# Hollow-shaft robot joint

**Who needs it and why**
- A state vocational-training agency is tendering for robot arms and small humanoids for its workshops.
- Each robot needs powered joints that turn one link against the next, with the harness running through the middle.
- The agency's own technicians do the repairs.

**Performance**
- 84 N m rated at 27 rpm from 48 V; 194 N m peak.
- Holds a link and load of 20 kg with its centre 0.4 m from the axis.
- Takes a tilting moment of 200 N m on the output.
- Backlash at the output: 1 arcmin at most.
- Position known at switch-on, without a homing move. The robot has a 3.6 V cell for this.

**Size and mass**
- Clear passage on the axis: 24 mm or more.
- Length: 95 mm at most, over the joint's own connectors.
- Mass: 2.3 kg at most.

**Must fit**
- Fixed link: 110 h7 outside, twelve M4 on a 102 mm circle, bolted from the output side.
- Moving link: 85 h7 step, sixteen M4 on a 77 mm circle.
- Supply 24 to 48 V DC through two parallel XT30 connectors, and two three-pin 1.25 mm CAN sockets, all at the rear, so that joints can be chained.
- The robot's emergency stop cuts the supply outside the joint.

**Surroundings and service**
- Dry indoor workshops, 10 to 35 °C.
- No grease may reach the cables, motor or electronics.
- The drive electronics must come out with hand tools, without opening the gear.

**Volume and making**
- 1,000 a year.
- The maker assembles drives from machined and bought pieces. It cannot cut gear teeth, and no casting or moulding tools will be made.

**Design reasoning**

## What the link asks for

The 20 kg link at 0.4 m needs 20 × 9.81 × 0.4 = 78 N m, so the 84 N m rating covers it. The 194 N m peak sizes the clamped joints, and the 200 N m tilting moment sizes the output bearing. The interfaces fix 110 mm on the standing side and 85 mm on the turning side. Gear, motor, electronics and a cable passage must share that diameter and 95 mm of length.

## Fitting 84 N m round a cable passage

| Choice | Taken | Alternative | Why it loses |
|---|---|---|---|
| Torque | Strain wave gear | Direct drive | An 80 mm frameless motor gives 1.37 N m at 26 mm rotor radius and 13 mm stack. At 40 mm radius, 84 N m needs 13 × 61 × (26/40)² ≈ 335 mm |
| | | Two-stage planetary | 1 arcmin at 40 mm radius is 0.012 mm of play, shared by all its meshes |
| Motor place | Round the axis | Beside it | An 80 mm motor next to a 30 mm tube reaches 95 mm from the axis; 55 is available |
| Cable passage | Tube turning with the output | Bare motor shaft | Cables would rub on a 31 mm bore moving at 4.4 m/s |
| Front motor bearing | Inside the flexspline | In the plane of its brim | The cam would overhang by about 1.1 bearing spans instead of 0.5 |
| Position sensing | One ring on the motor shaft | A second ring on the output | It needs another track and reader in a full rear end |

A hat-type flexspline has a wide brim. Clamped between the bearing's outer ring and the housing, it makes the 110 mm side stand still and lets the circular spline drive the 85 mm side. With 200 and 202 teeth the ratio is 202/2 = 101.

From the front, the stack is plate 3.5, spline 9, ring neck 3.2, outer ring 18.6, brim 3, housing 25.8, cover 16.5 and boss 1: 80.6 mm. The power plugs reach 82.1 mm.

## Torque and speed at the motor

The motor gives 0.143 N m/A. At an assumed 65% gear efficiency:

- Rated: 84 / (0.143 × 101 × 0.65) = 8.9 A, against 9.6 A continuous.
- Peak: 194 / (0.143 × 101 × 0.65) = 20.7 A, or 3.0 N m at the rotor. The motor plug takes 30 A peak.
- Speed: 27 × 101 = 2,727 rpm. If the torque constant is per rms ampere, peak line voltage is 0.82 × 0.143 × 286 = 34 V. That fits 48 V, but at 24 V the joint is slower.

## Carrying 194 N m through flat faces

The links' own bolts clamp the stack. With M4 screws at 3.6 kN each and friction of 0.15:

- Fixed side: 12 × 3.6 × 0.15 × 51 = 330 N m.
- Output side: 16 × 3.6 × 0.15 × 38.5 = 333 N m, or about 570 N m with class 12.9 screws at 6.2 kN.

Until a link is fitted, three M4 screws hold the gear to the housing and eight M3 screws hold the output stack. The three M4 come out when the link goes on, since its bolts take their places. A 4 mm dowel in a radial slot of the brim clocks the gear.

The crossed roller bearing has an 85 mm pitch circle. Tilting loads it with 2 × 200 / 0.085 = 4.7 kN, against a static rating of 35.8 kN.

## Keeping a rigid cam centred

The cam is screwed rigidly to the shaft, so its concentricity depends on the seats. Those between cam and circular spline have 0.01 to 0.02 mm of diametral play. The front plate's rim centres the gear on the housing.

The motor bearings stand 31.8 mm apart, and the cam's middle is 15.8 mm ahead of the front one. The front bearing floats against a 30 N wave spring. The rear one is clamped on both rings and takes the cam's thrust, estimated at 2 × 194 / 0.0634 × 0.07 × tan 20° ≈ 160 N.

## Holding a steel stator in hot aluminium

The stator seat is 79.91 mm for an 80 mm stator. Between 20 and 90 °C the aluminium outgrows the steel by about 80 × 11.5e-6 × 70 = 0.064 mm, which can free a stator at the loose end of its tolerance. A groove between two lands therefore holds heat-curing epoxy. The stator goes in cold, with the housing at 140 °C.

## Pieces and how they are made

At 1,000 a year without casting tools, round pieces are turned. Where one set-up can reach them, seats that share an axis are cut in one chucking.

| Pieces | Material | Process and what it asks |
|---|---|---|
| Motor housing, motor shaft | 7075-T6 | Turned, then milled; stepped bores and shoulders |
| Output plate, cable tube, front plate, bearing carrier, retaining plate, encoder hub, rear cover | 6061-T6 | Turned, then milled; holes mostly along the axis |
| Shim | Stainless steel 304 | Laser-cut flat ring |
| Gap pad | Silicone | Die-cut, one thickness |
| Drive board | FR4 | 1.6 mm board, notched for screws and leads |
| Gear, crossed roller bearing, motor, encoder, ball bearings, seals, screws, connectors | As supplied | Bought |

The aluminium is anodised. The two tracks for the shaft and tube seals are hard anodised and polished.

## Grease in front, electronics behind

Lip seals run on the output bearing's inner ring, the motor shaft and the cable tube. Five O-rings close the flat joints, and flange sealant lies under the front plate.

The ring-shaped drive board stands on four posts behind the motor. Its six MOSFETs give an estimated 3 W to the cover through a silicone pad. Three 18 AWG motor leads and the thermistor pair pass through one slot in the carrier, where neutral-curing silicone takes their pull. A six-wire ribbon with a service loop links the encoder.

## Assembly and repair

1. Bond the stator into the housing, then fit the carrier with its clamped bearing.
2. Insert the shaft with rotor and front bearing, and tighten the encoder hub.
3. Fit the front plate, then the gear with its output bearing.
4. Pass the wave generator through the flexspline's toothed mouth, turning it slowly, and screw it to the shaft.
5. Fit output plate and tube, then the tube seal from the rear.
6. Fit the boards, stake the leads and close the cover.

To change the drive board, a technician draws the harness and the outside plugs, removes four cover screws, pulls three inner plugs and removes four board screws. The gear stays closed. The encoder loses its cell meanwhile, so the joint's zero must be set again.

## Check against the brief

- **84 N m rated:** not shown yet, as 8.9 A of 9.6 A rests on the assumed 65%. Below 84 / (0.143 × 101 × 9.6) = 61%, seal drag included, the motor needs a longer stack; gear, efficiency and heating to be tested.
- **194 N m peak:** the clamped joints hold 330 N m; gear and motor to be tested.
- **27 rpm at 48 V:** open until the motor's maker confirms the torque constant is per rms ampere. Per peak ampere, 1.15 × 0.143 × 286 = 47 V leaves too little for the winding's drop, and another winding is needed; to be tested under load.
- **20 kg at 0.4 m:** met by calculation while powered, 78 / (0.143 × 101) = 5.4 A of 9.6 A without help from friction; heating at standstill to be tested.
- **Link held at the emergency stop:** missed; it can fall when the supply is cut.
- **200 N m tilting:** met by calculation, 4.7 kN on a 35.8 kN bearing; about 650 N per fixed-side bolt, against 3.6 kN of preload.
- **Backlash of 1 arcmin:** expected from the bought gear; to be tested.
- **Position at switch-on:** met while the outside cell has charge and the output stays within the encoder's count of 65,536 / 101 ≈ 649 turns.
- **Passage:** met, 27 mm.
- **Length:** 82.1 mm without the brake, which leaves 12.9 mm for it; to be checked with the brake in place.
- **Mass:** about 2.1 kg without the brake; only some 0.2 kg is left for it and its mounting, so the total is still to be checked.
- **Link, supply and CAN interfaces:** met in size and place, but chaining is open. At 11.1 A each, two fully loaded joints draw 22.2 A through the first 15 A plug; separate feeds or a shared current limit must be agreed with the buyer.
- **Grease retention at 10 to 35 °C:** to be tested.
- **Electronics service:** met.
- **1,000 a year without casting or moulding tools:** met.

The trade-offs I accept:

- There is no safe-torque-off input; the outside contactor does that work.
- The rear windows are open, which limits the joint to dry rooms.
- The single encoder does not see the gear's wind-up.
- The stator is bonded, so it is replaced together with the housing.
- If a link is bolted to the housing from behind, only three screws clamp the gear. At 6.2 kN each they hold 142 N m, and the dowel takes about 1 kN at peak. The brief bolts the link from the output side; the other way isn't released until more screws clamp the gear.

## A link that falls at the emergency stop

When the supply is cut, a 20 kg link can back-drive the joint and fall on a trainee. Before release, the motor shaft needs a spring-applied brake that stops a moving link and holds it without current, within the 95 mm and 2.3 kg allowed. The model doesn't have this brake. Still to be worked out:

- **Torque:** holding takes 78 / 101 = 0.78 N m at the shaft, with no help from gear friction. At 65% efficiency, a brake above 194 × 0.65 / 101 = 1.25 N m could load the gear past 194 N m in a sudden stop.
- **Place:** a ring round the motor shaft, in 12.9 mm of added length. Shaft, cable tube and housing or cover grow with it, and their extra mass comes out of the same 0.2 kg.
- **Stopping:** at 27 rpm, 20 kg at 0.4 m carries 0.5 × 3.2 × 2.83² = 12.8 J, and gains more while the brake closes. The rotor's own energy comes on top.
- **Release:** the drive board needs an output for the coil, and may lift the brake only once the motor holds the link.

design.py (build123d, millimetres) builds the pieces and their assembly, and ends with product, the parts list, where each made piece names the folder of its shop programs. Its other words: bodies: what moves as one, the first standing still; joins: how the copies of a body hold; joints: a tree, each at 0 in the pose drawn; couples: gears, screws, belts and cables; cables: drawn only; order: each copy with the way it comes from, and how far; show: about six seconds of the product at work; stands: false if it is held, hung or bolted down; mounted: what a wall, door or bench holds; part_of: the larger machine; in_place: wound, tied or threaded where it sits; yearly: how many are made in a year; spec: the ratings, loads, sizes and flows of such a product; drives: what moves each axis; tools: tool points with their payload; unit: two parts of one bought reducer or screw. Part 1 of 2:

FILE: design.py
"""Hollow-shaft strain wave joint module, 110 mm: ratio 101, 84 N m, one encoder, CAN, no brake.

Every piece is drawn about the joint's axis, z, which runs from the output toward the rear.
Z_... are depths behind the output face. Angles are seen from the rear, counter-clockwise.
"""
from math import cos, hypot, radians, sin, tan

from build123d import *


# ---- The stack, front to rear
OUTSIDE_D, OUTPUT_D, BARREL_D, BORE_D = 110, 85, 90, 27
PLATE_T, SPLINE_T, NECK_L, RING_W, BRIM_T = 3.5, 9, 3.2, 18.6, 3
FLANGE_T, HOUSING_L, COVER_L, BOSS_H = 12, 25.8, 16.5, 1
Z_INNER = PLATE_T + SPLINE_T
Z_RING = Z_INNER + NECK_L
Z_BRIM = Z_RING + RING_W
Z_HOUSING = Z_BRIM + BRIM_T
Z_COVER = Z_HOUSING + HOUSING_L
Z_REAR = Z_COVER + COVER_L
ROLL = -97

# ---- Fits and fasteners
EDGE, LEAD = 0.3, 0.5  # broken edge, lead-in
RAMP_H, RAMP_L = 0.5, 1.4  # the 20 degree lead-in that a seal's lip climbs
SLIP, EASY, GLUE = 0.03, 0.06, 0.04  # play on the diameter
SNUG = 0.01  # play of the pilots and seats that centre the rigid wave generator: fine-turned, and paired by size
MOUTH = 0.5  # a chamfered hole is so much wider at its face
PITCH = {2: 0.4, 2.5: 0.45, 3: 0.5, 4: 0.7}
CLEAR = {2: 2.4, 2.5: 2.9, 3: 3.4, 4: 4.5}
CAP_HEAD = {2: (3.8, 1.5), 2.5: (4.5, 2), 3: (5.5, 2.5), 4: (7, 3)}  # ISO 4762: head, key
SUNK_HEAD = {2: (4.48, 1.3), 2.5: (5.6, 1.5)}  # ISO 10642: head, key
SINK = {2: 4.6, 2.5: 5.7}
CORD, GLAND_W, GLAND_H = 1, 1.4, 0.8  # O-rings and their rebates
DOWEL_D, DOWEL_L, DOWEL_TIGHT, DOWEL_DEPTH = 2.5, 6, 2.48, 3.6  # ISO 2338 and its reamed hole
CLOCK_HOLE = 2.6  # cam and carrier are centred by their pilots and held by their screws; the dowel only clocks them


def spaced(count, first=0):
    return [first + k * 360 / count for k in range(count)]


# ---- Output face: 85 h7 step, sixteen M4 on a 77 circle
# The link's sixteen bolts clamp plate and circular spline to the inner ring, and hold 570 N m by friction; the eight M3 keep the stack together until then
OUTPUT_PCD, NOTCH_FIRST = 77, 65
NOTCHES_AT = spaced(4, NOTCH_FIRST)
OUTPUT_HOLES_AT = spaced(16, NOTCH_FIRST + 11.25)
LOW_HEAD_H = 2  # DIN 7984 M3
NOTCH_W, NOTCH_H, NOTCH_R, PLATE_CHAMFER = 7, LOW_HEAD_H + 0.2, 2, 0.4  # the heads lie under the face that the link seats on
PILOT_D, PILOT_H, PLATE_BORE = 66, 1.7, 30.2  # the pilot lies in the circular spline

# ---- Cable tube
TUBE_D, TUBE_L, TUBE_FLANGE_D, TUBE_FLANGE_T = 30, 80.4, 41.5, 2
TUBE_PCD, TUBE_SINK = 36, SINK[2]
TUBE_HEAD, TUBE_HEAD_H = 3.8, 1.2  # ISO 7046 M2: a 90 degree cone with a cylindrical rim
TUBE_SCREWS_AT = OUTPUT_HOLES_AT[::2]
TUBE_WAY_D = 31  # bore of shaft and cam

# ---- Fixed flange: 110 h7, twelve M4 on a 102 circle
# The link lies on the bearing's outer ring. Its twelve bolts clamp ring and brim to the housing; three take the places of the gear screws
FIXING_PCD, FLANGE_CHAMFER = 102, 1
FIXINGS_AT, GEAR_SCREWS_AT, BRIM_SCREWS_AT = spaced(12), spaced(3), spaced(4, 45)
HEAD_POCKET_D, HEAD_POCKET_H = 6, 3.3  # for an M3 cap head
# The front plate's rim centres the gear, and one dowel in a radial slot of the brim clocks it
# If the housing is bolted from behind, the three gear screws hold 142 N m by friction, and the dowel takes the other 1 kN at 194 N m
GEAR_DOWEL_AT, GEAR_SLOT_L, GEAR_SLOT_W = 15, 5, 4.02
GEAR_DOWEL_D, GEAR_DOWEL_L, GEAR_DOWEL_TIGHT, GEAR_DOWEL_DEPTH = 4, 10, 3.98, 7.3  # ISO 2338; it ends short of the outer ring

# ---- Strain wave gear, hat type, size 25: 200 and 202 teeth
FLEX_TEETH, SPLINE_TEETH = 200, 202
RATIO = SPLINE_TEETH / (SPLINE_TEETH - FLEX_TEETH)
Z_CAM, CAM_W, CAM_D, WAVE_D, WAVE = 6, 9, 45, 61, 0.3  # 45 x 61 x 9 flexible bearing
WAVE_BALLS, WAVE_BALL_D, WAVE_RING_T = 23, 5.5, 1.5
CAM_PCD, CAM_SCREWS_AT, CAM_DOWEL_AT = 38, spaced(6), 30
CAM_MOUTH_D, CAM_POCKET_D, CAM_POCKET_H, CAM_SPIGOT_D, CAM_SPIGOT_H = 35, 4.8, 3, 33, 3
FLEX_MOUTH, FLEX_WALL, FLEX_BEND = 61.7, 0.4, 2  # the sleeve's bore is WAVE_D at the diaphragm; its oval mouth is drawn round, at the wave's crest
PITCH_D, BRIM_BORE = 63.4, 91
BRIM_SPIGOT_D, BRIM_SPIGOT_H = 94, 1.5  # it centres the bearing's outer ring on the brim, and presses their O-ring
SPLINE_SPIGOT_D, SPLINE_SPIGOT_H, INNER_BORE = 68, 3.5, 70
INNER_LIP_D, INNER_LIP_W, SEAL_TRACK_D = 84.4, 1.7, 83
ROLLER_PCD, ROLLER_D, ROLLERS, Z_ROLLERS = 85, 6, 36, 27.3
RACE_GAP, INNER_L, OUTPUT_THREAD = 2, 20.8, 8
OUTPUT_SEAL_D, OUTPUT_SEAL_W = 93.5, 4.5

# ---- Frameless motor: 18 slots, 16 poles
STATOR_D, STATOR_BORE, STACK, Z_STACK = 80, 53, 13, 41
SLOTS, TOOTH_W, SHOE_T, SLOT_MOUTH, STATOR_YOKE = 18, 4.6, 1.3, 2, 3.5
COIL_T, END_TURN, STAR_RING_T = 2.2, 3, 0.6
ROTOR_D, ROTOR_BORE, POLES, MAGNET_T, MAGNET_ARC = 52, 40, 16, 2.5, 19
KEY_W, KEY_SEAT_W, KEY_L, KEY_DEPTH = 3, 2.98, 8, 1.8  # DIN 6885 A in a P9 seat
HOUSING_BORE, RECESS_H = 75, 2.5
SHRINK = 0.09  # the stator drops into the housing at 140 C; the seat's two lands centre it
BOND_D, BOND_W = 80.1, 5  # the groove between the lands holds the epoxy that keeps the stator when the housing is hot
FLANGE_SWELL, BARREL_SWELL = 0.03, 0.02  # the stator widens the housing by so much, so its fits are cut that much small

# ---- Bearings and seals: bore, outside, width
FRONT_BEARING = (45, 55, 6)  # 6709
REAR_BEARING = (35, 44, 5)  # 6707
TUBE_BEARING = (TUBE_D, 37, 4)  # 6706
SHAFT_SEAL = (45, 52, 4)
TUBE_SEAL = (TUBE_D, 37, 4)  # steel-cased, in the encoder hub
RACE_T, BALLS, LIP_SQUEEZE, SEAL_GRIP = 1.2, 20, 0.11, 0.2
BONDED = 0.02  # play of a ring that is set in retaining compound. On the aluminium journal it closes at 60 C, and the bearing keeps its C3 clearance to 80 C

# ---- Front bearing plate. Its nose reaches into the flexspline, so that the cam overhangs the floating bearing by half the bearings' span
Z_FRONT, NOSE_TIP_D, NOSE_D, WEB_T, FRONT_HOLLOW_D = 16.5, 56, 59, 2, 76
SEAL_STOP_D, SEAL_STOP_T, SEAT_MOUTH_D = 48, 1, 55.4
FRONT_PCD, FRONT_SCREWS_AT = 85, spaced(6, 15)
SHIM_D, SHIM_BORE, SHIM_T = 54.6, 51, 0.5
SPRING_ROOM, SPRING_FREE, SPRING_T, SPRING_WAVES, SPRING_BITE = 1.3, 2, 0.4, 5, 0.2  # 30 N as fitted
NOSE_L = Z_HOUSING - WEB_T - Z_FRONT
Z_SPRING = Z_FRONT + SHAFT_SEAL[2] + SEAL_STOP_T
Z_SHIM = Z_SPRING + SPRING_ROOM
Z_FRONT_BEARING = Z_SHIM + SHIM_T
Z_COLLAR = Z_FRONT_BEARING + FRONT_BEARING[2]

# ---- Bearing carrier, with the fixed bearing
Z_CARRIER, CARRIER_HUB_D, CARRIER_HUB_L, CARRIER_RIM_T = 54.6, 54, 4, 2.7
LIP_D, LIP_T, DISH_D = 41.8, 1, 56
CARRIER_PCD, CARRIER_SCREWS_AT, CARRIER_DOWEL_AT = 80, spaced(4, 20), 0
RETAINER_T, RETAINER_PCD, RETAINER_SCREWS_AT = 2, 49, spaced(4, 45)
NIP = 0.15  # the outer ring stands proud of its seat, so that the retaining plate clamps it
LEAD_SLOT_R, LEAD_SLOT_W, LEAD_SLOT_AT = 35.5, 6, (300, 318)  # the stator's two plugs pass it, one after the other
Z_REAR_BEARING = Z_CARRIER + LIP_T
Z_RETAINER = Z_REAR_BEARING + REAR_BEARING[2]
Z_DECK = Z_COVER + CARRIER_RIM_T

# ---- Motor shaft and encoder
Z_SHAFT, Z_TAIL = Z_CAM + CAM_W, 65
TRACK_D, COLLAR_D, JOURNAL_OVER = 44.9, 47.4, 0.9
NUT_PITCH, RELIEF_D, RELIEF_W = 0.5, 34.2, 0.8  # M35 x 0.5
HUB_NOSE_D, HUB_NOSE_L, HUB_FLANGE_T, HUB_D, HUB_FLATS, HUB_FLAT_L = 37.4, 2.3, 0.8, 42, 40, 2.8
HUB_TAIL_D, HUB_TAIL_L, Z_TUBE_SEAL = 39, 1.6, Z_TAIL + 0.2
MAGNET_RING_D, MAGNET_RING_T, READ_GAP = 54, 0.8, 0.4
READER_D, READER_BORE, READER_T, READER_PCD, READER_SCREWS_AT = 65, 44, 1, 61, spaced(3, 70)
Z_MAGNET_RING = Z_RETAINER + HUB_NOSE_L + HUB_FLANGE_T

# ---- Rear cover
COVER_BORE, COVER_T, BOSS_D, COVER_LIP_D = 87, 2, 39, 34.5
COVER_PCD, COVER_SCREWS_AT, COVER_POCKET_D, COVER_POCKET_H = 81, (90, 170, 250, 330), 5, 2.6
PILLAR_L, PILLAR_AF, PILLAR_STUD, LUG_R, LUG_BLEND = 10, 4.5, 8, 3.8, 4.5
LAMP_HOLE_D, LAMP_HOLES = 2, ((33.2, 290), (28.8, 353))  # radius, angle
WINDOW_R = 1.6
POWER_WINDOW = ((-24.3, 23.4), (-17.4, 12.5), (-6, 19.7), (6.1, 21.3), (4.6, 31.3), (-7.2, 29.1), (-12.4, 31.2))
BUS_WINDOW = ((7.1, 22.6), (12.9, 19.5), (17.7, 15.5), (21.9, 20.8), (16.3, 25.4), (15.4, 27.9), (9.9, 30.2))
SERVICE_WINDOW, SERVICE_WINDOW_AT = (8.8, 6.8, 2.2), (29.9, 7.5, 51)
Z_LUG = Z_DECK + PILLAR_L

# ---- Drive board. Places are x, y, angle
BOARD_D, BOARD_BORE, BOARD_T, BOARD_HOLE, BOARD_CORNER = 85, 34, 1.6, 2.2, 1
POST_L, POST_AF, POST_STUD, POST_SEAT_D, POST_SEAT_H = 5, 3.5, 4, 5, 1
POST_PCD, POSTS_AT = 70, (0, 45, 150, 225)  # uneven, so that the board goes on one way only
RIBBON_AT, RIBBON_WIRES = 31, 6
BULK_D, BULK_L, BULK_R, BULK_AT, BULK_AXIS_H = 8, 20, 37, 118, 1.2  # the electrolytic lies in a notch of the rim
BULK_PITCH, BULK_LEAD_D, BULK_LEAD_L, BULK_HOLE = 3.5, 0.6, 2.7, 0.8
BOARD_NOTCHES = [*[(37.3, 6.4, a) for a in COVER_SCREWS_AT], (32, 16, sum(LEAD_SLOT_AT) / 2), (38, 8, RIBBON_AT),
                 (BULK_R - BULK_D / 2 - 0.5, BULK_L + 2, BULK_AT)]  # floor, width, angle
POWER_PLUGS = ((-17.5, 20.1, 122), (-11.7, 23.7, 122))
CAN_SOCKETS = ((-4.1, 24.7, 97), (2.1, 25.5, 97))
BUS_SOCKET, BATTERY_SOCKET = (11, 25.3, 60), (16.3, 21.4, 51)
FIRMWARE_SOCKET = SERVICE_WINDOW_AT  # in the middle of its window, so that a plug 6 wide passes
MOTOR_SOCKET, SENSOR_SOCKET, RIBBON_MOUTH_R = (-20, -17, 225), (11.5, -23, 45), 27
LANES, HIGH_Y, LOW_Y = (-21.5, -27.5, -33.5), 8.5, -1.4  # one half bridge in each lane
MOSFET, PAD, PAD_R, PAD_AT = (5, 6, 1), (15.6, 17, 6), 1, (-27.8, 3.5)
XT30, XT30_WALL, XT30_DEPTH = (10.2, 5.2, 10.7), 0.55, 6  # Amass XT30UPB-M
XT30_PITCH, XT30_PIN, XT30_HOLE = 5, 2, 1.8
MR30, MR30_LEGS, MR30_PLUG_L = (11.6, 9.1, 5.2), 4.1, 5  # Amass MR30PW-M
MR30_PITCH, MR30_HOLE, MR30_EARS = 3.5, 1.9, (13, 10, 1)
CAN_BODY, CAN_PITCH, CAN_HOLE, CAN_PIN_Y = (5.5, 3.2, 4.7), 1.25, 0.5, -0.45  # Molex PicoBlade 53047
SH_W, SH_H, SH_PITCH, SH_PLUG_L, SOCKET_WALL = 2.9, 4.25, 1, 1.8, 0.4  # JST SH
SH_ENTRY, MR30_ENTRY, PLUG_GRIP = 3, 5.5, 0.04
STAKING, STAKING_H = (((-7.5, 25), (2.5, 26), 7.6), ((2.5, 26), (11, 25.5), 5), ((11, 25.5), (16.5, 21.3), 5.8)), 2.6  # from, to, width
Z_BOARD = Z_DECK - POST_SEAT_H + POST_L
Z_PARTS = Z_BOARD + BOARD_T

# ---- Leads: radius and angle at which each rises from the stator, how far behind its plug it turns, and the radius of that bow
LEAD_D, LEAD_BEND, MOTOR_LEADS = 1.7, 5.3, ((34, 301, 16, 9), (35, 306, 21, 13), (36, 312, 25, 17))  # 18 AWG
SENSOR_LEAD_D, SENSOR_BEND, SENSOR_LEADS = 0.7, 3, ((34.5, 317, 6, 4), (35, 318.5, 7, 4))
RIBBON_D, RIBBON_BEND, RIBBON_TURN_R, RIBBON_LOOP_H = 0.6, 2, 40.5, 3

# ---- Turned sections: corners as (diameter, z) or (diameter, z, chamfer), in each piece's own z
PLATE_OUTSIDE = [(OUTPUT_D, 0, PLATE_CHAMFER), (OUTPUT_D, PLATE_T, EDGE), (PILOT_D - SLIP, PLATE_T), (PILOT_D - SLIP, PLATE_T + PILOT_H, EDGE)]
PLATE_INSIDE = [(TUBE_FLANGE_D, 0, EDGE), (TUBE_FLANGE_D, TUBE_FLANGE_T), (TUBE_D + 2 * GLAND_W, TUBE_FLANGE_T), (TUBE_D + 2 * GLAND_W, TUBE_FLANGE_T + GLAND_H),
                (PLATE_BORE, TUBE_FLANGE_T + GLAND_H), (PLATE_BORE, PLATE_T + PILOT_H, EDGE)]

TUBE_OUTSIDE = [(TUBE_FLANGE_D - SLIP, 0, 0.2), (TUBE_FLANGE_D - SLIP, TUBE_FLANGE_T, EDGE), (TUBE_D - SLIP, TUBE_FLANGE_T),
                (TUBE_D - SLIP, TUBE_L - RAMP_L), (TUBE_D - SLIP - 2 * RAMP_H, TUBE_L)]
TUBE_INSIDE = [(BORE_D, 0, LEAD), (BORE_D, TUBE_L, 0.2)]

STATOR_STOP, STATOR_SEAT_D = Z_STACK + STACK - Z_HOUSING, STATOR_D - SHRINK
BOND_FROM, BOND_TO = STATOR_STOP - (STACK + BOND_W) / 2, STATOR_STOP - (STACK - BOND_W) / 2
BOND_GROOVE = [(STATOR_SEAT_D, BOND_FROM - LEAD), (BOND_D, BOND_FROM), (BOND_D, BOND_TO), (STATOR_SEAT_D, BOND_TO + LEAD)]
FLANGE_D, RECESS_D, CARRIER_SEAT_D = OUTSIDE_D - FLANGE_SWELL, BRIM_BORE - FLANGE_SWELL, HOUSING_BORE - BARREL_SWELL
HOUSING_OUTSIDE = [(FLANGE_D, 0, EDGE), (FLANGE_D, FLANGE_T, FLANGE_CHAMFER), (BARREL_D, FLANGE_T), (BARREL_D, HOUSING_L, 0.2)]
HOUSING_INSIDE = [(BRIM_BORE + 2 * GLAND_W, 0), (BRIM_BORE + 2 * GLAND_W, GLAND_H), (RECESS_D, GLAND_H, EDGE), (RECESS_D, RECESS_H),
                  (STATOR_SEAT_D, RECESS_H, EDGE), *BOND_GROOVE, (STATOR_SEAT_D, STATOR_STOP), (CARRIER_SEAT_D, STATOR_STOP, EDGE), (CARRIER_SEAT_D, HOUSING_L, EDGE)]

FRONT_L, SEAT_FROM, SEAT_TO = NOSE_L + WEB_T + RECESS_H, Z_SPRING - Z_FRONT, Z_COLLAR + 1 - Z_FRONT
FRONT_OUTSIDE = [(NOSE_TIP_D, 0, LEAD), (NOSE_TIP_D, SHAFT_SEAL[2] - 2), (NOSE_D, SHAFT_SEAL[2]), (NOSE_D, NOSE_L), (BRIM_BORE - SNUG, NOSE_L, EDGE), (BRIM_BORE - SNUG, FRONT_L, EDGE)]
FRONT_INSIDE = [(SHAFT_SEAL[1], 0, LEAD), (SHAFT_SEAL[1], SHAFT_SEAL[2]), (SEAL_STOP_D, SHAFT_SEAL[2]), (SEAL_STOP_D, SEAT_FROM),
                (FRONT_BEARING[1] + SNUG, SEAT_FROM), (FRONT_BEARING[1] + SNUG, SEAT_TO), (SEAT_MOUTH_D, SEAT_TO + 1), (SEAT_MOUTH_D, NOSE_L + WEB_T, LEAD),
                (FRONT_HOLLOW_D, NOSE_L + WEB_T), (FRONT_HOLLOW_D, FRONT_L, EDGE)]

CARRIER_L, CARRIER_SEAT, CARRIER_FLOOR = Z_DECK - Z_CARRIER, Z_COVER - Z_CARRIER, Z_RETAINER - NIP - Z_CARRIER
CARRIER_OUTSIDE = [(CARRIER_HUB_D, 0, EDGE), (CARRIER_HUB_D, CARRIER_HUB_L), (HOUSING_BORE - SNUG, CARRIER_HUB_L, LEAD), (HOUSING_BORE - SNUG, CARRIER_SEAT),
                   (COVER_BORE - EASY, CARRIER_SEAT, 0.2), (COVER_BORE - EASY, CARRIER_L, EDGE)]
CARRIER_INSIDE = [(LIP_D, 0, 0.2), (LIP_D, LIP_T), (REAR_BEARING[1] + SNUG, LIP_T), (REAR_BEARING[1] + SNUG, CARRIER_FLOOR, EDGE),
                  (DISH_D, CARRIER_FLOOR), (DISH_D, CARRIER_L, EDGE)]

RETAINER_OUTSIDE = [(DISH_D - 0.2, 0, EDGE), (DISH_D - 0.2, RETAINER_T, 0.2)]
RETAINER_INSIDE = [(LIP_D, 0, 0.2), (LIP_D, RETAINER_T, 0.2)]

SHAFT_L, CAM_SEAT = Z_TAIL - Z_SHAFT, CAM_SPIGOT_H + 0.3
TRACK_L, COLLAR_FROM, COLLAR_TO = Z_SPRING - Z_SHAFT, Z_COLLAR - Z_SHAFT, Z_STACK - Z_SHAFT
JOURNAL_FROM, RELIEF_FROM = Z_REAR_BEARING - Z_SHAFT, Z_RETAINER + JOURNAL_OVER - Z_SHAFT
NUT_D, KEY_Z = REAR_BEARING[0], COLLAR_TO + STACK / 2
SHAFT_OUTSIDE = [(TRACK_D - 2 * RAMP_H, 0), (TRACK_D, RAMP_L), (TRACK_D, TRACK_L), (FRONT_BEARING[0] - BONDED, TRACK_L + LEAD), (FRONT_BEARING[0] - BONDED, COLLAR_FROM),
                 (COLLAR_D, COLLAR_FROM, 0.2), (COLLAR_D, COLLAR_TO, EDGE), (ROTOR_BORE - GLUE, COLLAR_TO), (ROTOR_BORE - GLUE, JOURNAL_FROM, 1),
                 (REAR_BEARING[0] - SNUG, JOURNAL_FROM), (REAR_BEARING[0] - SNUG, RELIEF_FROM), (RELIEF_D, RELIEF_FROM), (RELIEF_D, RELIEF_FROM + RELIEF_W),
                 (NUT_D, RELIEF_FROM + RELIEF_W), (NUT_D, SHAFT_L, EDGE)]
SHAFT_INSIDE = [(CAM_SPIGOT_D, 0, EDGE), (CAM_SPIGOT_D, CAM_SEAT), (TUBE_WAY_D, CAM_SEAT), (TUBE_WAY_D, SHAFT_L, EDGE)]

HUB_BOX, HUB_SEAT, HUB_PILOT_L = Z_TUBE_SEAL - Z_RETAINER, HUB_NOSE_L + HUB_FLANGE_T, JOURNAL_OVER + NUT_PITCH
HUB_L = HUB_BOX + TUBE_SEAL[2]
HUB_OUTSIDE = [(HUB_NOSE_D, 0), (HUB_NOSE_D, HUB_NOSE_L), (MAGNET_RING_D, HUB_NOSE_L), (MAGNET_RING_D, HUB_SEAT), (HUB_D - GLUE, HUB_SEAT),
               (HUB_D - GLUE, HUB_L - HUB_TAIL_L, EDGE), (HUB_TAIL_D, HUB_L - HUB_TAIL_L), (HUB_TAIL_D, HUB_L, 0.2)]
HUB_INSIDE = [(NUT_D + SLIP, 0, 0.2), (NUT_D + SLIP, HUB_PILOT_L), (NUT_D, HUB_PILOT_L), (NUT_D, HUB_BOX), (TUBE_SEAL[1], HUB_BOX), (TUBE_SEAL[1], HUB_L, EDGE)]

LUG_Z, COVER_FLOOR, TUBE_SEAT_D = Z_LUG - Z_COVER, COVER_L - COVER_T, TUBE_BEARING[1] + BONDED
COVER_OUTSIDE = [(BARREL_D, 0, 0.2), (BARREL_D, COVER_L, LEAD), (BOSS_D, COVER_L), (BOSS_D, COVER_L + BOSS_H, 0.4)]
COVER_INSIDE = [(COVER_BORE, 0, EDGE), (COVER_BORE, LUG_Z), (TUBE_SEAT_D, LUG_Z, EDGE), (TUBE_SEAT_D, LUG_Z + TUBE_BEARING[2]),
                (COVER_LIP_D, LUG_Z + TUBE_BEARING[2]), (COVER_LIP_D, COVER_L + BOSS_H, 0.4)]

# ---- Depths of blind threads
FRONT_TAP, HOUSING_TAP, CAM_TAP = 4.4, 6.2, 7


# ======================================================================== helpers
def polar(r, angle):
    return r * cos(radians(angle)), r * sin(radians(angle))


def around(pcd, angles, z=0, front=False):
    """Places on a circle. Holes and screws point toward the output, or with front, away from it."""
    return [Pos(*polar(pcd / 2, a), z) * Rot(180 * front, 0, 0) for a in angles]


def outline(corners):
    """Points (radius, z) round a closed section, with its chamfers."""
    points = []
    for k, (d, z, *cut) in enumerate(corners):
        if not cut:
            points.append((d / 2, z))
            continue
        for d1, z1, *_ in (corners[k - 1], corners[(k + 1) % len(corners)]):
            share = cut[0] / hypot((d1 - d) / 2, z1 - z)
            points.append((d / 2 + (d1 - d) / 2 * share, z + (z1 - z) * share))
    return points


def half_section(outside, inside):
    with BuildSketch(Plane.XZ) as sketch:
        Polygon(*outline(outside + inside[::-1]), align=None)
    return sketch.sketch


def annulus(outside_d, bore_d, z=0):
    with BuildSketch(Plane.XY.offset(z)) as sketch:
        Circle(outside_d / 2)
        Circle(bore_d / 2, mode=Mode.SUBTRACT)
    return sketch.sketch


def drilled(d, thread):
    """Depth of the tap drill under a blind thread."""
    return thread + 2 * PITCH[d]


def blind_thread(d, thread):
    with BuildPart() as hole:
        Cylinder(d / 2, thread, align=HANGING)
        Cylinder((d - PITCH[d]) / 2, drilled(d, thread), align=HANGING)
    return hole.part


def thread(d, start, end, male=False, pitch=None):
    return {"male": male, "d": d, "pitch": pitch or PITCH[d], "from": list(start), "to": list(end)}


def threads(d, pcd, angles, z0, z1):
    return [thread(d, (*polar(pcd / 2, a), z0), (*polar(pcd / 2, a), z1)) for a in angles]


STANDING = (Align.CENTER, Align.CENTER, Align.MIN)
HANGING = (Align.CENTER, Align.CENTER, Align.MAX)


# ======================================================================== made pieces
def plate_land():
    """The output face's outline, round the four screw notches."""
    with BuildSketch() as sketch:
        Circle(OUTPUT_D / 2)
        with PolarLocations(OUTPUT_PCD / 2 + NOTCH_W / 2, len(NOTCHES_AT), NOTCH_FIRST):
            SlotCenterToCenter(NOTCH_W, NOTCH_W, mode=Mode.SUBTRACT)
        mouths = [v for v in sketch.vertices() if hypot(v.X, v.Y) > OUTPUT_D / 2 - 0.01 and abs(v.Y) > 0.01]
        fillet(mouths, NOTCH_R)
    return sketch.sketch


def make_output_plate():
    with BuildPart() as plate:
        revolve(half_section([(OUTPUT_D, 0), *PLATE_OUTSIDE[1:]], PLATE_INSIDE), Axis.Z)
        with BuildSketch():
            Circle(OUTPUT_D / 2)
            add(plate_land(), mode=Mode.SUBTRACT)
        extrude(amount=NOTCH_H, mode=Mode.SUBTRACT)
        chamfer(plate.faces().sort_by(Axis.Z)[0].outer_wire().edges(), PLATE_CHAMFER)
        with Locations(*around(OUTPUT_PCD, OUTPUT_HOLES_AT, front=True)):
            CounterSinkHole(CLEAR[4] / 2, (CLEAR[4] + MOUTH) / 2, PLATE_T, 90)
        with Locations(*around(OUTPUT_PCD, NOTCHES_AT)):
            Hole(CLEAR[3] / 2)
        with Locations(*around(TUBE_PCD, TUBE_SCREWS_AT)):
            Hole(2 / 2)  # M2
    return plate.part


def make_cable_tube():
    with BuildPart() as tube:
        revolve(half_section(TUBE_OUTSIDE, TUBE_INSIDE), Axis.Z)
        with Locations(*around(TUBE_PCD, TUBE_SCREWS_AT, front=True)):
            CounterSinkHole(CLEAR[2] / 2, TUBE_SINK / 2, TUBE_FLANGE_T, 90)
    return tube.part


def make_motor_housing():
    with BuildPart() as housing:
        revolve(half_section(HOUSING_OUTSIDE, HOUSING_INSIDE), Axis.Z)
        with Locations(*around(FIXING_PCD, FIXINGS_AT, FLANGE_T)):
            CounterSinkHole(4 / 2, CLEAR[4] / 2, FLANGE_T, 90)  # M4
        with Locations(*around(FIXING_PCD, BRIM_SCREWS_AT, front=True)):
            Hole(HEAD_POCKET_D / 2, HEAD_POCKET_H)
        with Locations(*around(FIXING_PCD, BRIM_SCREWS_AT, FLANGE_T)):
            CounterSinkHole(CLEAR[3] / 2, (CLEAR[3] + MOUTH) / 2, FLANGE_T, 90)
        with Locations(*around(FIXING_PCD, [GEAR_DOWEL_AT], front=True)):
            CounterSinkHole(GEAR_DOWEL_TIGHT / 2, (GEAR_DOWEL_D + MOUTH) / 2, GEAR_DOWEL_DEPTH + 0.6, 90)
        with Locations(*around(FRONT_PCD, FRONT_SCREWS_AT, RECESS_H, front=True)):
            add(blind_thread(2, FRONT_TAP), mode=Mode.SUBTRACT)
        with Locations(*around(CARRIER_PCD, CARRIER_SCREWS_AT, HOUSING_L)):
            add(blind_thread(2.5, HOUSING_TAP), mode=Mode.SUBTRACT)
        with Locations(*around(COVER_PCD, COVER_SCREWS_AT, HOUSING_L)):
            add(blind_thread(2.5, HOUSING_TAP), mode=Mode.SUBTRACT)
        with Locations(*around(COVER_PCD, [CARRIER_DOWEL_AT], HOUSING_L)):
            Hole(DOWEL_TIGHT / 2, DOWEL_DEPTH + 0.6)
    return housing.part


def make_front_plate():
    """Its rim centres the gear on the housing; its nose carries the shaft seal and the floating bearing."""
    with BuildPart() as plate:
        revolve(half_section(FRONT_OUTSIDE, FRONT_INSIDE), Axis.Z)
        with Locations(*around(FRONT_PCD, FRONT_SCREWS_AT, NOSE_L, front=True)):
            CounterSinkHole(CLEAR[2] / 2, SINK[2] / 2, FRONT_L, 90)
    return plate.part


def lead_slot():
    with BuildSketch() as sketch:
        with BuildLine():
            middle = CenterArc((0, 0), LEAD_SLOT_R, LEAD_SLOT_AT[0], LEAD_SLOT_AT[1] - LEAD_SLOT_AT[0], mode=Mode.PRIVATE)
        SlotArc(middle, LEAD_SLOT_W)
    return sketch.sketch


def make_bearing_carrier():
    """Centred in the housing and clocked by a dowel; its rim centres the cover."""
    with BuildPart() as carrier:
        revolve(half_section(CARRIER_OUTSIDE, CARRIER_INSIDE), Axis.Z)
        extrude(lead_slot(), CARRIER_L, dir=(0, 0, 1), mode=Mode.SUBTRACT)
        with Locations(*around(CARRIER_PCD, CARRIER_SCREWS_AT, CARRIER_L)):
            CounterSinkHole(CLEAR[2.5] / 2, SINK[2.5] / 2, CARRIER_RIM_T, 90)
        with Locations(*around(COVER_PCD, COVER_SCREWS_AT)):
            Hole(CLEAR[2.5] / 2)
        with Locations(*around(COVER_PCD, [CARRIER_DOWEL_AT])):
            Hole(CLOCK_HOLE / 2)
        with Locations(*around(POST_PCD, POSTS_AT, CARRIER_L)):
            CounterBoreHole(2 / 2, POST_SEAT_D / 2, POST_SEAT_H)  # M2
        with Locations(*around(RETAINER_PCD, RETAINER_SCREWS_AT), *around(READER_PCD, READER_SCREWS_AT)):
            Hole(2 / 2)  # M2
    return carrier.part


def make_retaining_plate():
    with BuildPart() as plate:
        revolve(half_section(RETAINER_OUTSIDE, RETAINER_INSIDE), Axis.Z)
        with Locations(*around(RETAINER_PCD, RETAINER_SCREWS_AT, RETAINER_T)):
            CounterSinkHole(CLEAR[2] / 2, SINK[2] / 2, RETAINER_T, 90)
    return plate.part


KEY_SEAT = Plane(origin=(0, ROTOR_BORE / 2 - KEY_DEPTH, KEY_Z), x_dir=(0, 0, 1), z_dir=(0, 1, 0))


def make_motor_shaft():
    with BuildPart() as shaft:
        revolve(half_section(SHAFT_OUTSIDE, SHAFT_INSIDE), Axis.Z)
        with BuildSketch(KEY_SEAT):
            SlotOverall(KEY_L, KEY_SEAT_W)
        extrude(amount=KEY_W, mode=Mode.SUBTRACT)
        with Locations(*around(CAM_PCD, CAM_SCREWS_AT, front=True)):
            add(blind_thread(2.5, CAM_TAP), mode=Mode.SUBTRACT)
        with Locations(*around(CAM_PCD, [CAM_DOWEL_AT], front=True)):
            Hole(DOWEL_TIGHT / 2, DOWEL_DEPTH + 0.6)
    return shaft.part


def make_encoder_hub():
    """A nut that clamps the rear bearing's inner ring, and carries the magnet ring and the tube's seal."""
    with BuildPart() as hub:
        revolve(half_section(HUB_OUTSIDE, HUB_INSIDE), Axis.Z)
        with BuildSketch(Plane.XY.offset(HUB_L)):
            Rectangle(HUB_D + 2, HUB_D)
            Rectangle(HUB_FLATS, HUB_D, mode=Mode.SUBTRACT)
        extrude(amount=-HUB_TAIL_L - HUB_FLAT_L, mode=Mode.SUBTRACT)
    return hub.part


def cover_hollow():
    """The cover's inside, round its four screw lugs."""
    with BuildSketch() as sketch:
        Circle(COVER_BORE / 2)
        with Locations(*around(COVER_PCD, COVER_SCREWS_AT)):
            Circle(LUG_R, mode=Mode.SUBTRACT)
        fillet([v for v in sketch.vertices() if hypot(v.X, v.Y) > COVER_BORE / 2 - 0.01 and abs(v.Y) > 0.01], LUG_BLEND)
    return sketch.sketch


def cover_windows():
    with BuildSketch() as sketch:
        Polygon(*POWER_WINDOW, align=None)
        Polygon(*BUS_WINDOW, align=None)
        fillet(sketch.vertices(), WINDOW_R)
        with Locations(SERVICE_WINDOW_AT[:2]):
            RectangleRounded(*SERVICE_WINDOW, rotation=SERVICE_WINDOW_AT[2])
    return sketch.sketch


def make_rear_cover():
    with BuildPart() as cover:
        revolve(half_section(COVER_OUTSIDE, COVER_INSIDE), Axis.Z)
        with BuildSketch(Plane.XY.offset(LUG_Z)):
            add(cover_hollow())
            Circle(BOSS_D / 2, mode=Mode.SUBTRACT)
        extrude(amount=COVER_FLOOR - LUG_Z, mode=Mode.SUBTRACT)
        with BuildSketch(Plane.XY.offset(COVER_FLOOR)):
            add(cover_windows())
        extrude(amount=COVER_T, mode=Mode.SUBTRACT)
        with Locations(*around(COVER_PCD, COVER_SCREWS_AT, COVER_L)):
            CounterSinkHole(COVER_POCKET_D / 2, (COVER_POCKET_D + MOUTH) / 2, COVER_POCKET_H, 90)
            Hole(CLEAR[2.5] / 2)
        with Locations(*[(*polar(r, a), COVER_L) for r, a in LAMP_HOLES]):
            CounterSinkHole(LAMP_HOLE_D / 2, (LAMP_HOLE_D + MOUTH) / 2, COVER_T, 90)
    return cover.part


def make_shim():
    with BuildPart() as shim:
        extrude(annulus(SHIM_D, SHIM_BORE), SHIM_T)
    return shim.part


def make_gap_pad():
    """Soft silicone of 6 W/m K, squeezed by an eighth: it leads the MOSFETs' 3 W into the cover."""
    with BuildPart() as pad:
        with BuildSketch():
            RectangleRounded(*PAD[:2], PAD_R)
        extrude(amount=PAD[2])
    return pad.part


def on_board(place, z=0):
    return Pos(place[0], place[1], z) * Rot(0, 0, place[2])


def board_outline():
    with BuildSketch() as sketch:
        Circle(BOARD_D / 2)
        for floor, width, a in BOARD_NOTCHES:
            with Locations(polar(floor + BOARD_D / 8, a)):
                RectangleRounded(BOARD_D / 4, width, 1.5 * BOARD_CORNER, rotation=a, mode=Mode.SUBTRACT)
        Circle(BOARD_BORE / 2, mode=Mode.SUBTRACT)
    return sketch.sketch


XT30_PINS = [(-XT30_PITCH / 2, 0), (XT30_PITCH / 2, 0)]
CAN_PINS = [(k * CAN_PITCH, CAN_PIN_Y) for k in (-1, 0, 1)]
MR30_PINS = [(k * MR30_PITCH, 0) for k in (-1, 0, 1)]
MR30_PEGS = [(k * MR30_EARS[0] / 2, MR30_EARS[1]) for k in (-1, 1)]
BULK_PLACE = (*polar(BULK_R, BULK_AT), BULK_AT)
BULK_PINS = [(k * BULK_PITCH / 2, BULK_L / 2 + BULK_LEAD_L) for k in (-1, 1)]


def make_drive_board():
    with BuildPart() as board:
        extrude(board_outline(), BOARD_T, dir=(0, 0, 1))
        with Locations(*around(POST_PCD, POSTS_AT)):
            Hole(BOARD_HOLE / 2)
        for places, pins, d in ((POWER_PLUGS, XT30_PINS, XT30_HOLE), (CAN_SOCKETS, CAN_PINS, CAN_HOLE),
                                ([MOTOR_SOCKET], MR30_PINS, MR30_HOLE), ([MOTOR_SOCKET], MR30_PEGS, MR30_EARS[2]), ([BULK_PLACE], BULK_PINS, BULK_HOLE)):
            with Locations(*[on_board(place) * Pos(*pin) for place in places for pin in pins]):
                Hole(d / 2)
    return board.part


# ======================================================================== bought: the gear
def raceway():
    with BuildSketch(Plane.XZ) as sketch:
        with Locations((ROLLER_PCD / 2, 0)):
            Rectangle(ROLLER_D + 0.04, ROLLER_D + 0.04, rotation=45)
    return sketch.sketch


def make_outer_ring():
    bore, groove = ROLLER_PCD + RACE_GAP / 2, RING_W - BRIM_SPIGOT_H - GLAND_H
    with BuildPart() as ring:
        revolve(half_section([(OUTSIDE_D, 0, 0.6), (OUTSIDE_D, RING_W, LEAD), (BRIM_SPIGOT_D, RING_W, 0.2), (BRIM_SPIGOT_D, groove), (BRIM_BORE, groove), (BRIM_BORE, RING_W - 1)],
                             [(OUTPUT_SEAL_D, 0, 0.2), (OUTPUT_SEAL_D, OUTPUT_SEAL_W), (bore, OUTPUT_SEAL_W), (bore, RING_W - 1)]), Axis.Z)
        revolve(Pos(0, 0, Z_ROLLERS - Z_RING) * raceway(), Axis.Z, mode=Mode.SUBTRACT)
        with Locations(*around(FIXING_PCD, FIXINGS_AT, front=True)):
            CounterSinkHole(CLEAR[4] / 2, (CLEAR[4] + MOUTH) / 2, RING_W, 90)
        with Locations(*around(FIXING_PCD, BRIM_SCREWS_AT, RING_W)):
            add(blind_thread(3, 6), mode=Mode.SUBTRACT)
    return ring.part


def make_inner_ring():
    race, track_l = ROLLER_PCD - RACE_GAP / 2, NECK_L + OUTPUT_SEAL_W + 0.5
    gland = SPLINE_SPIGOT_D + 2 * GLAND_W
    with BuildPart() as ring:
        revolve(half_section([(INNER_LIP_D, 0, EDGE), (INNER_LIP_D, INNER_LIP_W, EDGE), (SEAL_TRACK_D, INNER_LIP_W), (SEAL_TRACK_D, track_l), (race, track_l), (race, INNER_L, EDGE)],
                             [(gland, 0), (gland, GLAND_H), (SPLINE_SPIGOT_D, GLAND_H, 0.2), (SPLINE_SPIGOT_D, SPLINE_SPIGOT_H), (INNER_BORE, SPLINE_SPIGOT_H + 1), (INNER_BORE, INNER_L, LEAD)]), Axis.Z)
        revolve(Pos(0, 0, Z_ROLLERS - Z_INNER) * raceway(), Axis.Z, mode=Mode.SUBTRACT)
        with Locations(*around(OUTPUT_PCD, OUTPUT_HOLES_AT, front=True)):
            add(blind_thread(4, OUTPUT_THREAD), mode=Mode.SUBTRACT)
        with Locations(*around(OUTPUT_PCD, spaced(8, NOTCH_FIRST), front=True)):
            add(blind_thread(3, OUTPUT_THREAD), mode=Mode.SUBTRACT)
    return ring.part


def make_roller_set():
    """Rollers crossed in turn, on their cage."""
    with BuildPart() as rollers:
        extrude(annulus(ROLLER_PCD + 0.6, ROLLER_PCD - 0.6), 1, both=True)
        with Locations(*[Rot(0, 0, a) * Pos(ROLLER_PCD / 2, 0) * Rot(0, 45 * (-1) ** k, 0) for k, a in enumerate(spaced(ROLLERS))]):
            Cylinder(ROLLER_D / 2, ROLLER_D - 0.3)
    return rollers.part


def make_flexspline():
    """The hat: toothed band, sleeve, diaphragm, and the brim with its spigot."""
    length, root, spigot_bore = Z_BRIM - Z_CAM, WAVE_D + 2 * FLEX_WALL, BRIM_BORE + 0.2
    with BuildPart() as hat:
        with BuildSketch(Plane.XZ) as sketch:
            Polygon(*outline([(FLEX_MOUTH, 0), (PITCH_D, 0), (PITCH_D, CAM_W), (FLEX_MOUTH + 2 * FLEX_WALL, CAM_W + 1), (root, length),
                              (spigot_bore, length), (spigot_bore, length - BRIM_SPIGOT_H), (BRIM_SPIGOT_D - SNUG, length - BRIM_SPIGOT_H, EDGE), (BRIM_SPIGOT_D - SNUG, length),
                              (OUTSIDE_D, length, EDGE), (OUTSIDE_D, length + BRIM_T, EDGE), (BRIM_BORE, length + BRIM_T, EDGE), (BRIM_BORE, length + FLEX_WALL),
                              (WAVE_D, length + FLEX_WALL), (FLEX_MOUTH, CAM_W + 1)]), align=None)
            for d, wall in ((root, 0), (WAVE_D, FLEX_WALL)):
                fillet(sketch.vertices().sort_by_distance((d / 2, length + wall))[0], FLEX_BEND + wall)
        revolve(axis=Axis.Z)
        for angles, d in ((FIXINGS_AT, CLEAR[4]), (BRIM_SCREWS_AT, CLEAR[3])):
            with Locations(*around(FIXING_PCD, angles)):
                Hole(d / 2)
        with BuildSketch(Plane.XY.offset(length)):
            with Locations(polar(FIXING_PCD / 2, GEAR_DOWEL_AT)):
                SlotOverall(GEAR_SLOT_L, GEAR_SLOT_W, rotation=GEAR_DOWEL_AT)
        extrude(amount=BRIM_T, mode=Mode.SUBTRACT)
    return hat.part


def make_circular_spline():
    gland, recess = PILOT_D + 2 * GLAND_W, PILOT_H + 0.5
    with BuildPart() as spline:
        revolve(half_section([(OUTPUT_D, 0, EDGE), (OUTPUT_D, SPLINE_T, EDGE), (SPLINE_SPIGOT_D - SNUG, SPLINE_T), (SPLINE_SPIGOT_D - SNUG, SPLINE_T + SPLINE_SPIGOT_H, EDGE)],
                             [(gland, 0), (gland, GLAND_H), (PILOT_D, GLAND_H, 0.2), (PILOT_D, recess), (PITCH_D + 0.1, recess), (PITCH_D + 0.1, SPLINE_T + SPLINE_SPIGOT_H, EDGE)]), Axis.Z)
        with Locations(*around(OUTPUT_PCD, OUTPUT_HOLES_AT)):
            Hole(CLEAR[4] / 2)
        with Locations(*around(OUTPUT_PCD, NOTCHES_AT)):
            Hole(CLEAR[3] / 2)
        with Locations(*around(OUTPUT_PCD, spaced(4, NOTCH_FIRST + 45), front=True)):
            CounterBoreHole(CLEAR[3] / 2, HEAD_POCKET_D / 2, HEAD_POCKET_H)
    return spline.part


def oval(d):
    with BuildSketch() as sketch:
        Ellipse(d / 2 + WAVE, d / 2 - WAVE)
    return sketch.sketch


def make_wave_cam():
    with BuildPart() as cam:
        extrude(oval(CAM_D), CAM_W)
        with Locations((0, 0, CAM_W)):
            Cylinder((CAM_SPIGOT_D - SNUG) / 2, CAM_SPIGOT_H, align=STANDING)
        chamfer(cam.edges().sort_by(Axis.Z)[-1], EDGE)
        with Locations(*around(0, [0], front=True)):
            CounterBoreHole(TUBE_WAY_D / 2, CAM_MOUTH_D / 2, CAM_POCKET_H)
        with Locations(*around(CAM_PCD, CAM_SCREWS_AT, front=True)):
            CounterBoreHole(CLEAR[2.5] / 2, CAM_POCKET_D / 2, CAM_POCKET_H)
        with Locations(*around(CAM_PCD, [CAM_DOWEL_AT], CAM_W)):
            Hole(CLOCK_HOLE / 2, DOWEL_DEPTH)
    return cam.part


def make_wave_bearing():
    """The flexible bearing, in the oval that the cam gives it."""
    middle = (CAM_D + WAVE_D) / 4
    with BuildPart() as bearing:
        for bore in (CAM_D, WAVE_D - 2 * WAVE_RING_T):
            with BuildSketch():
                add(oval(bore + 2 * WAVE_RING_T))
                add(oval(bore), mode=Mode.SUBTRACT)
            extrude(amount=CAM_W)
        with Locations(*[((middle + WAVE) * cos(radians(a)), (middle - WAVE) * sin(radians(a)), CAM_W / 2) for a in spaced(WAVE_BALLS, 4)]):
            Sphere(WAVE_BALL_D / 2)
    return bearing.part


def make_lip_seal(bore, seat, width, grip=SEAL_GRIP):
    """Its lip points to +z, and is drawn a little into the shaft; its rubber rim is larger than its seat."""
    depth, outside = (seat - bore) / 2, seat + grip
    with BuildPart() as seal:
        revolve(half_section([(outside, 0, 0.1 * depth), (outside, width), (outside - 0.6 * depth, width), (outside - 0.6 * depth, 0.3 * width)],
                             [(bore + 0.3, 0), (bore + 0.3, 0.5 * width), (bore - 2 * LIP_SQUEEZE * depth, 0.75 * width), (bore + 0.3, 0.9 * width), (bore + 0.7 * depth, 0.9 * width), (bore + 0.7 * depth, 0.3 * width)]), Axis.Z)
    return seal.part


def make_o_ring(bore):
    with BuildPart() as ring:
        Torus((bore + CORD) / 2, CORD / 2)
    return ring.part


# ======================================================================== bought: motor, bearings, encoder
def make_stator_core():
    slot_floor = STATOR_D / 2 - STATOR_YOKE
    with BuildPart() as core:
        with BuildSketch():
            add(annulus(STATOR_BORE + 2 * SHOE_T, STATOR_BORE))
            with PolarLocations(STATOR_BORE / 2, SLOTS, 180 / SLOTS):
                Rectangle(4 * SHOE_T, SLOT_MOUTH, mode=Mode.SUBTRACT)
            with PolarLocations(STATOR_BORE / 2 + SHOE_T / 2, SLOTS):
                Rectangle(slot_floor - STATOR_BORE / 2, TOOTH_W, align=(Align.MIN, Align.CENTER))
            add(annulus(STATOR_D, 2 * slot_floor))
        extrude(amount=STACK)
    return core.part


COIL_FROM, COIL_TO = STATOR_BORE / 2 + SHOE_T + 0.4, STATOR_D / 2 - STATOR_YOKE - 0.5


def make_stator_winding():
    """Eighteen tooth coils, and the ring that connects them in star."""
    with BuildPart() as winding:
        with BuildSketch(*[Plane.YZ.rotated((0, 0, a)).offset(COIL_FROM) for a in spaced(SLOTS)]):
            with Locations((0, STACK / 2)):
                RectangleRounded(TOOTH_W + 2 * COIL_T, STACK + 2 * END_TURN, END_TURN)
                Rectangle(TOOTH_W, STACK, mode=Mode.SUBTRACT)
        extrude(amount=COIL_TO - COIL_FROM)
        extrude(annulus(2 * COIL_TO + 1, 2 * COIL_TO - 6, STACK + END_TURN - STAR_RING_T / 2), STAR_RING_T)
    return winding.part


def make_rotor_yoke():
    with BuildPart() as yoke:
        with BuildSketch():
            add(annulus(ROTOR_D - 2 * MAGNET_T, ROTOR_BORE))
            with Locations((0, ROTOR_BORE / 2)):
                Rectangle(KEY_W + SLIP, 2 * (KEY_W - KEY_DEPTH + 0.2), mode=Mode.SUBTRACT)
        extrude(amount=STACK)
        chamfer([e for e in yoke.edges().filter_by(GeomType.CIRCLE) if e.radius < ROTOR_BORE / 2 + 0.1], LEAD)
    return yoke.part


def make_rotor_magnet():
    with BuildPart() as magnet:
        with BuildSketch(Plane.XZ):
            with Locations((ROTOR_D / 2, 0)):
                Rectangle(MAGNET_T, STACK, align=(Align.MAX, Align.MIN))
        revolve(axis=Axis.Z, revolution_arc=MAGNET_ARC)
    return magnet.part


def make_key():
    with BuildPart() as key:
        with BuildSketch():
            SlotOverall(KEY_L, KEY_W)
        extrude(amount=KEY_W)
    return key.part

def ball_size(bore, outside):
    return (outside - bore) / 2 - 1.4 * RACE_T


def make_bearing_inner(bore, outside, width):
    with BuildPart() as ring:
        revolve(half_section([(bore + 2 * RACE_T, 0), (bore + 2 * RACE_T, width)], [(bore, 0, EDGE), (bore, width, EDGE)]), Axis.Z)
        with Locations((0, 0, width / 2)):
            Torus((bore + outside) / 4, ball_size(bore, outside) / 2 + 0.02, mode=Mode.SUBTRACT)
    return ring.part


def make_bearing_outer(bore, outside, width):
    """The outer ring with its two seals and its balls."""
    race, lip = outside - 2 * RACE_T, bore + 2 * RACE_T + 0.06
    with BuildPart() as ring:
        revolve(half_section([(outside, 0, EDGE), (outside, width, EDGE)], [(race, 0), (race, width)]), Axis.Z)
        for z in (EDGE, width - 2 * EDGE):
            extrude(annulus(race + RACE_T, lip, z), EDGE)
        with Locations(*around((bore + outside) / 2, spaced(BALLS, 5), width / 2)):
            Sphere(ball_size(bore, outside) / 2)
    return ring.part


def make_wave_spring():
    """Drawn at its free height, so that its crests reach into the shim and the plate by its preload."""
    swing = (SPRING_FREE - SPRING_T) / 2
    with BuildPart() as spring:
        rims = [Edge.make_spline([(*polar(d / 2, a), swing * cos(radians(SPRING_WAVES * a)) - SPRING_T / 2) for a in spaced(8 * SPRING_WAVES)], periodic=True)
                for d in (SHIM_BORE, SHIM_D)]
        add(Solid.extrude(Face.make_surface_from_curves(*rims), (0, 0, SPRING_T)))
    return spring.part


def make_magnet_ring():
    with BuildPart() as ring:
        extrude(annulus(MAGNET_RING_D, HUB_D), MAGNET_RING_T)
    return ring.part


HEADER_H, HEADER_R = 1.4, 30.5  # where the ribbon leaves the reading board


def make_reading_board():
    """Angle sensor and turn counter face the magnet ring; the ribbon's header is behind."""
    chip_h = Z_DECK - Z_MAGNET_RING - MAGNET_RING_T - READ_GAP
    with BuildPart() as board:
        extrude(annulus(READER_D, READER_BORE), READER_T)
        with Locations(*around(READER_PCD, READER_SCREWS_AT)):
            Hole(BOARD_HOLE / 2)
        with PolarLocations((MAGNET_RING_D + HUB_D) / 4 + 0.5, 2, RIBBON_AT):
            Box(5, 5, chip_h, align=HANGING)
        with Locations(Rot(0, 0, RIBBON_AT) * Pos(HEADER_R, 0, READER_T)):
            Box(3, RIBBON_WIRES + 1, HEADER_H, align=STANDING)
    return board.part


# ======================================================================== bought: on the drive board
def xt30_outline(inset):
    """Square at the plus pole, rounded at the minus pole: the plug's key."""
    with BuildSketch() as sketch:
        Rectangle(XT30[0] - 2 * inset, XT30[1] - 2 * inset)
        fillet(sketch.vertices().group_by(Axis.X)[-1], 0.7 - inset)
        fillet(sketch.vertices().group_by(Axis.X)[0], 2.3 - inset)
    return sketch.sketch


def make_power_plug():
    with BuildPart() as plug:
        extrude(xt30_outline(0), XT30[2])
        extrude(Pos(0, 0, XT30[2]) * xt30_outline(XT30_WALL), -XT30_DEPTH, mode=Mode.SUBTRACT)
        with Locations(*XT30_PINS):
            Hole(XT30_PIN / 2)
    return plug.part


def make_power_pin():
    with BuildPart() as pin:
        Cylinder(XT30_PIN / 2, XT30[2] - 0.8, align=STANDING)
        fillet(pin.edges().sort_by(Axis.Z)[-1], 0.7)
        Cylinder(XT30_HOLE / 2 - 0.05, BOARD_T + 1.2, align=HANGING)
        with Locations((0, 0, XT30[2])):
            for turn in (0, 90):
                Box(XT30_PIN + 1, 0.25, XT30_DEPTH - 1, rotation=(0, 0, turn), align=HANGING, mode=Mode.SUBTRACT)
    return pin.part


def make_can_socket():
    length, width, height = CAN_BODY
    with BuildPart() as socket:
        Box(*CAN_BODY, align=STANDING)
        with Locations((0, 0, 1.2)):
            Box(length - 2 * SOCKET_WALL, width - 2 * SOCKET_WALL, height, align=STANDING, mode=Mode.SUBTRACT)
        with Locations((0, -width / 2, height / 2)):
            Box(length / 2, 3 * SOCKET_WALL, height, align=STANDING, mode=Mode.SUBTRACT)  # key
        with Locations(*[(x, y, -BOARD_T - 0.8) for x, y in CAN_PINS]):
            Cylinder(CAN_HOLE / 2 - 0.05, BOARD_T + height, align=STANDING)
    return socket.part


def make_small_socket(pins):
    """JST SH, entry from above."""
    with BuildPart() as socket:
        Box(pins * SH_PITCH + 2, SH_W, SH_H, align=STANDING)
        with Locations((0, 0, 1)):
            Box(pins * SH_PITCH + 2 - 2 * SOCKET_WALL, SH_W - 2 * SOCKET_WALL, SH_H, align=STANDING, mode=Mode.SUBTRACT)
        with Locations((0, -0.4, 0.5)):  # pins off the middle: the key
            with GridLocations(SH_PITCH, 0, pins, 1):
                Box(0.2, 0.6, SH_H - 1.2, align=STANDING)
    return socket.part


FORWARD = (Align.MIN, Align.CENTER, Align.CENTER)
BACKWARD = (Align.MAX, Align.CENTER, Align.CENTER)


def make_side_socket(pins):
    """JST SH, entry from the side; its mouth is at x = 0."""
    with BuildPart() as socket:
        with Locations((0, 0, SH_W / 2)):
            Box(SH_H, pins * SH_PITCH + 2, SH_W, align=BACKWARD)
            Box(SH_ENTRY, pins * SH_PITCH + 1, SH_W - 2 * SOCKET_WALL, align=BACKWARD, mode=Mode.SUBTRACT)
    return socket.part


def make_side_plug(pins):
    with BuildPart() as plug:
        with Locations((0, 0, SH_W / 2)):
            Box(SH_ENTRY, pins * SH_PITCH + 1 + PLUG_GRIP, SH_W - 2 * SOCKET_WALL + PLUG_GRIP, align=BACKWARD)
            Box(SH_PLUG_L, pins * SH_PITCH + 2, SH_W - 0.3, align=FORWARD)
    return plug.part


MR30_MOUTH = Plane(origin=(0, MR30_LEGS + MR30[1], MR30[2] / 2), x_dir=(1, 0, 0), z_dir=(0, 1, 0))


def mr30_outline(inset):
    """Chamfered at one end: the plug's key."""
    with BuildSketch(MR30_MOUTH) as sketch:
        Rectangle(MR30[0] - 2 * inset, MR30[2] - 2 * inset)
        chamfer(sketch.vertices().group_by(Axis.X)[0], 1.2 - inset / 2)
    return sketch.sketch


def make_motor_socket():
    leg = MR30_HOLE - 0.1
    with BuildPart() as socket:
        extrude(mr30_outline(0), -MR30[1])
        with Locations((0, MR30_EARS[1])):
            Box(MR30_EARS[0] + 2, 2, 0.9, align=STANDING)
        extrude(mr30_outline(XT30_WALL), -MR30_ENTRY, mode=Mode.SUBTRACT)
        with Locations(*MR30_PEGS):
            Cylinder(MR30_EARS[2] / 2 - 0.05, BOARD_T + 0.5, align=HANGING)
        with Locations(*[(x, y, -BOARD_T - 1) for x, y in MR30_PINS]):
            Cylinder(leg / 2, BOARD_T + 1 + MR30[2] / 2, align=STANDING)
        with Locations(*[(x, MR30_LEGS / 2 - leg / 4, MR30[2] / 2) for x, _ in MR30_PINS]):
            Box(leg + 0.1, MR30_LEGS + leg, leg)
    return socket.part


def make_motor_plug():
    with BuildPart() as plug:
        extrude(mr30_outline(XT30_WALL - PLUG_GRIP / 2), -MR30_ENTRY)
        extrude(mr30_outline(0.15), MR30_PLUG_L)
    return plug.part


def make_socket_staking():
    """A bead of white silicone that steadies the small sockets."""
    with BuildPart() as bead:
        with BuildSketch():
            for start, end, width in STAKING:
                SlotCenterPoint((Vector(start) + Vector(end)) / 2, end, width)
        extrude(amount=STAKING_H)
        for places, size in ((POWER_PLUGS, XT30[:2]), (CAN_SOCKETS, CAN_BODY[:2]), ([BUS_SOCKET], (4 * SH_PITCH + 2, SH_W)), ([BATTERY_SOCKET], (2 * SH_PITCH + 2, SH_W))):
            with Locations(*[on_board(place) for place in places]):
                Box(*size, STAKING_H, align=STANDING, mode=Mode.SUBTRACT)
    return bead.part


def make_lead_staking():
    """Silicone in the carrier's slot: it keeps the stator's leads off its edges and takes their pull."""
    with BuildPart() as plug:
        extrude(lead_slot(), CARRIER_RIM_T, dir=(0, 0, 1))
        for leads, d in ((MOTOR_LEADS, LEAD_D), (SENSOR_LEADS, SENSOR_LEAD_D)):
            with Locations(*[polar(r, a) for r, a, *_ in leads]):
                Hole(d / 2)
    return plug.part


def make_bus_capacitor():
    """It lies along y, its leads bent down into the board."""
    with BuildPart() as can:
        with Locations((0, 0, BULK_AXIS_H)):
            Cylinder(BULK_D / 2, BULK_L, rotation=(90, 0, 0))
        fillet(can.edges().filter_by(GeomType.CIRCLE), 0.5)
        for x, y in BULK_PINS:
            with BuildLine() as way:
                FilletPolyline((x, BULK_L / 2, BULK_AXIS_H), (x, y, BULK_AXIS_H), (x, y, -BOARD_T - 1), radius=1)
            with BuildSketch(Plane(way.line @ 0, z_dir=way.line % 0)):
                Circle(BULK_LEAD_D / 2)
            sweep()
    return can.part


def make_capacitor_staking():
    """A bead of silicone that ties the can's free end to the board."""
    with BuildPart() as bead:
        with BuildSketch():
            with Locations((0, -BULK_L / 2)):
                Rectangle(BULK_D / 2, 3, align=(Align.CENTER, Align.MAX))
        extrude(amount=STAKING_H)
    return bead.part


def make_mosfet():
    with BuildPart() as chip:
        Box(*MOSFET, align=STANDING)
    return chip.part


# ======================================================================== bought: fasteners
def screw_shank(d, length):
    return [(0, -length), (0.76 * d, -length), (d, 0.12 * d - length)]
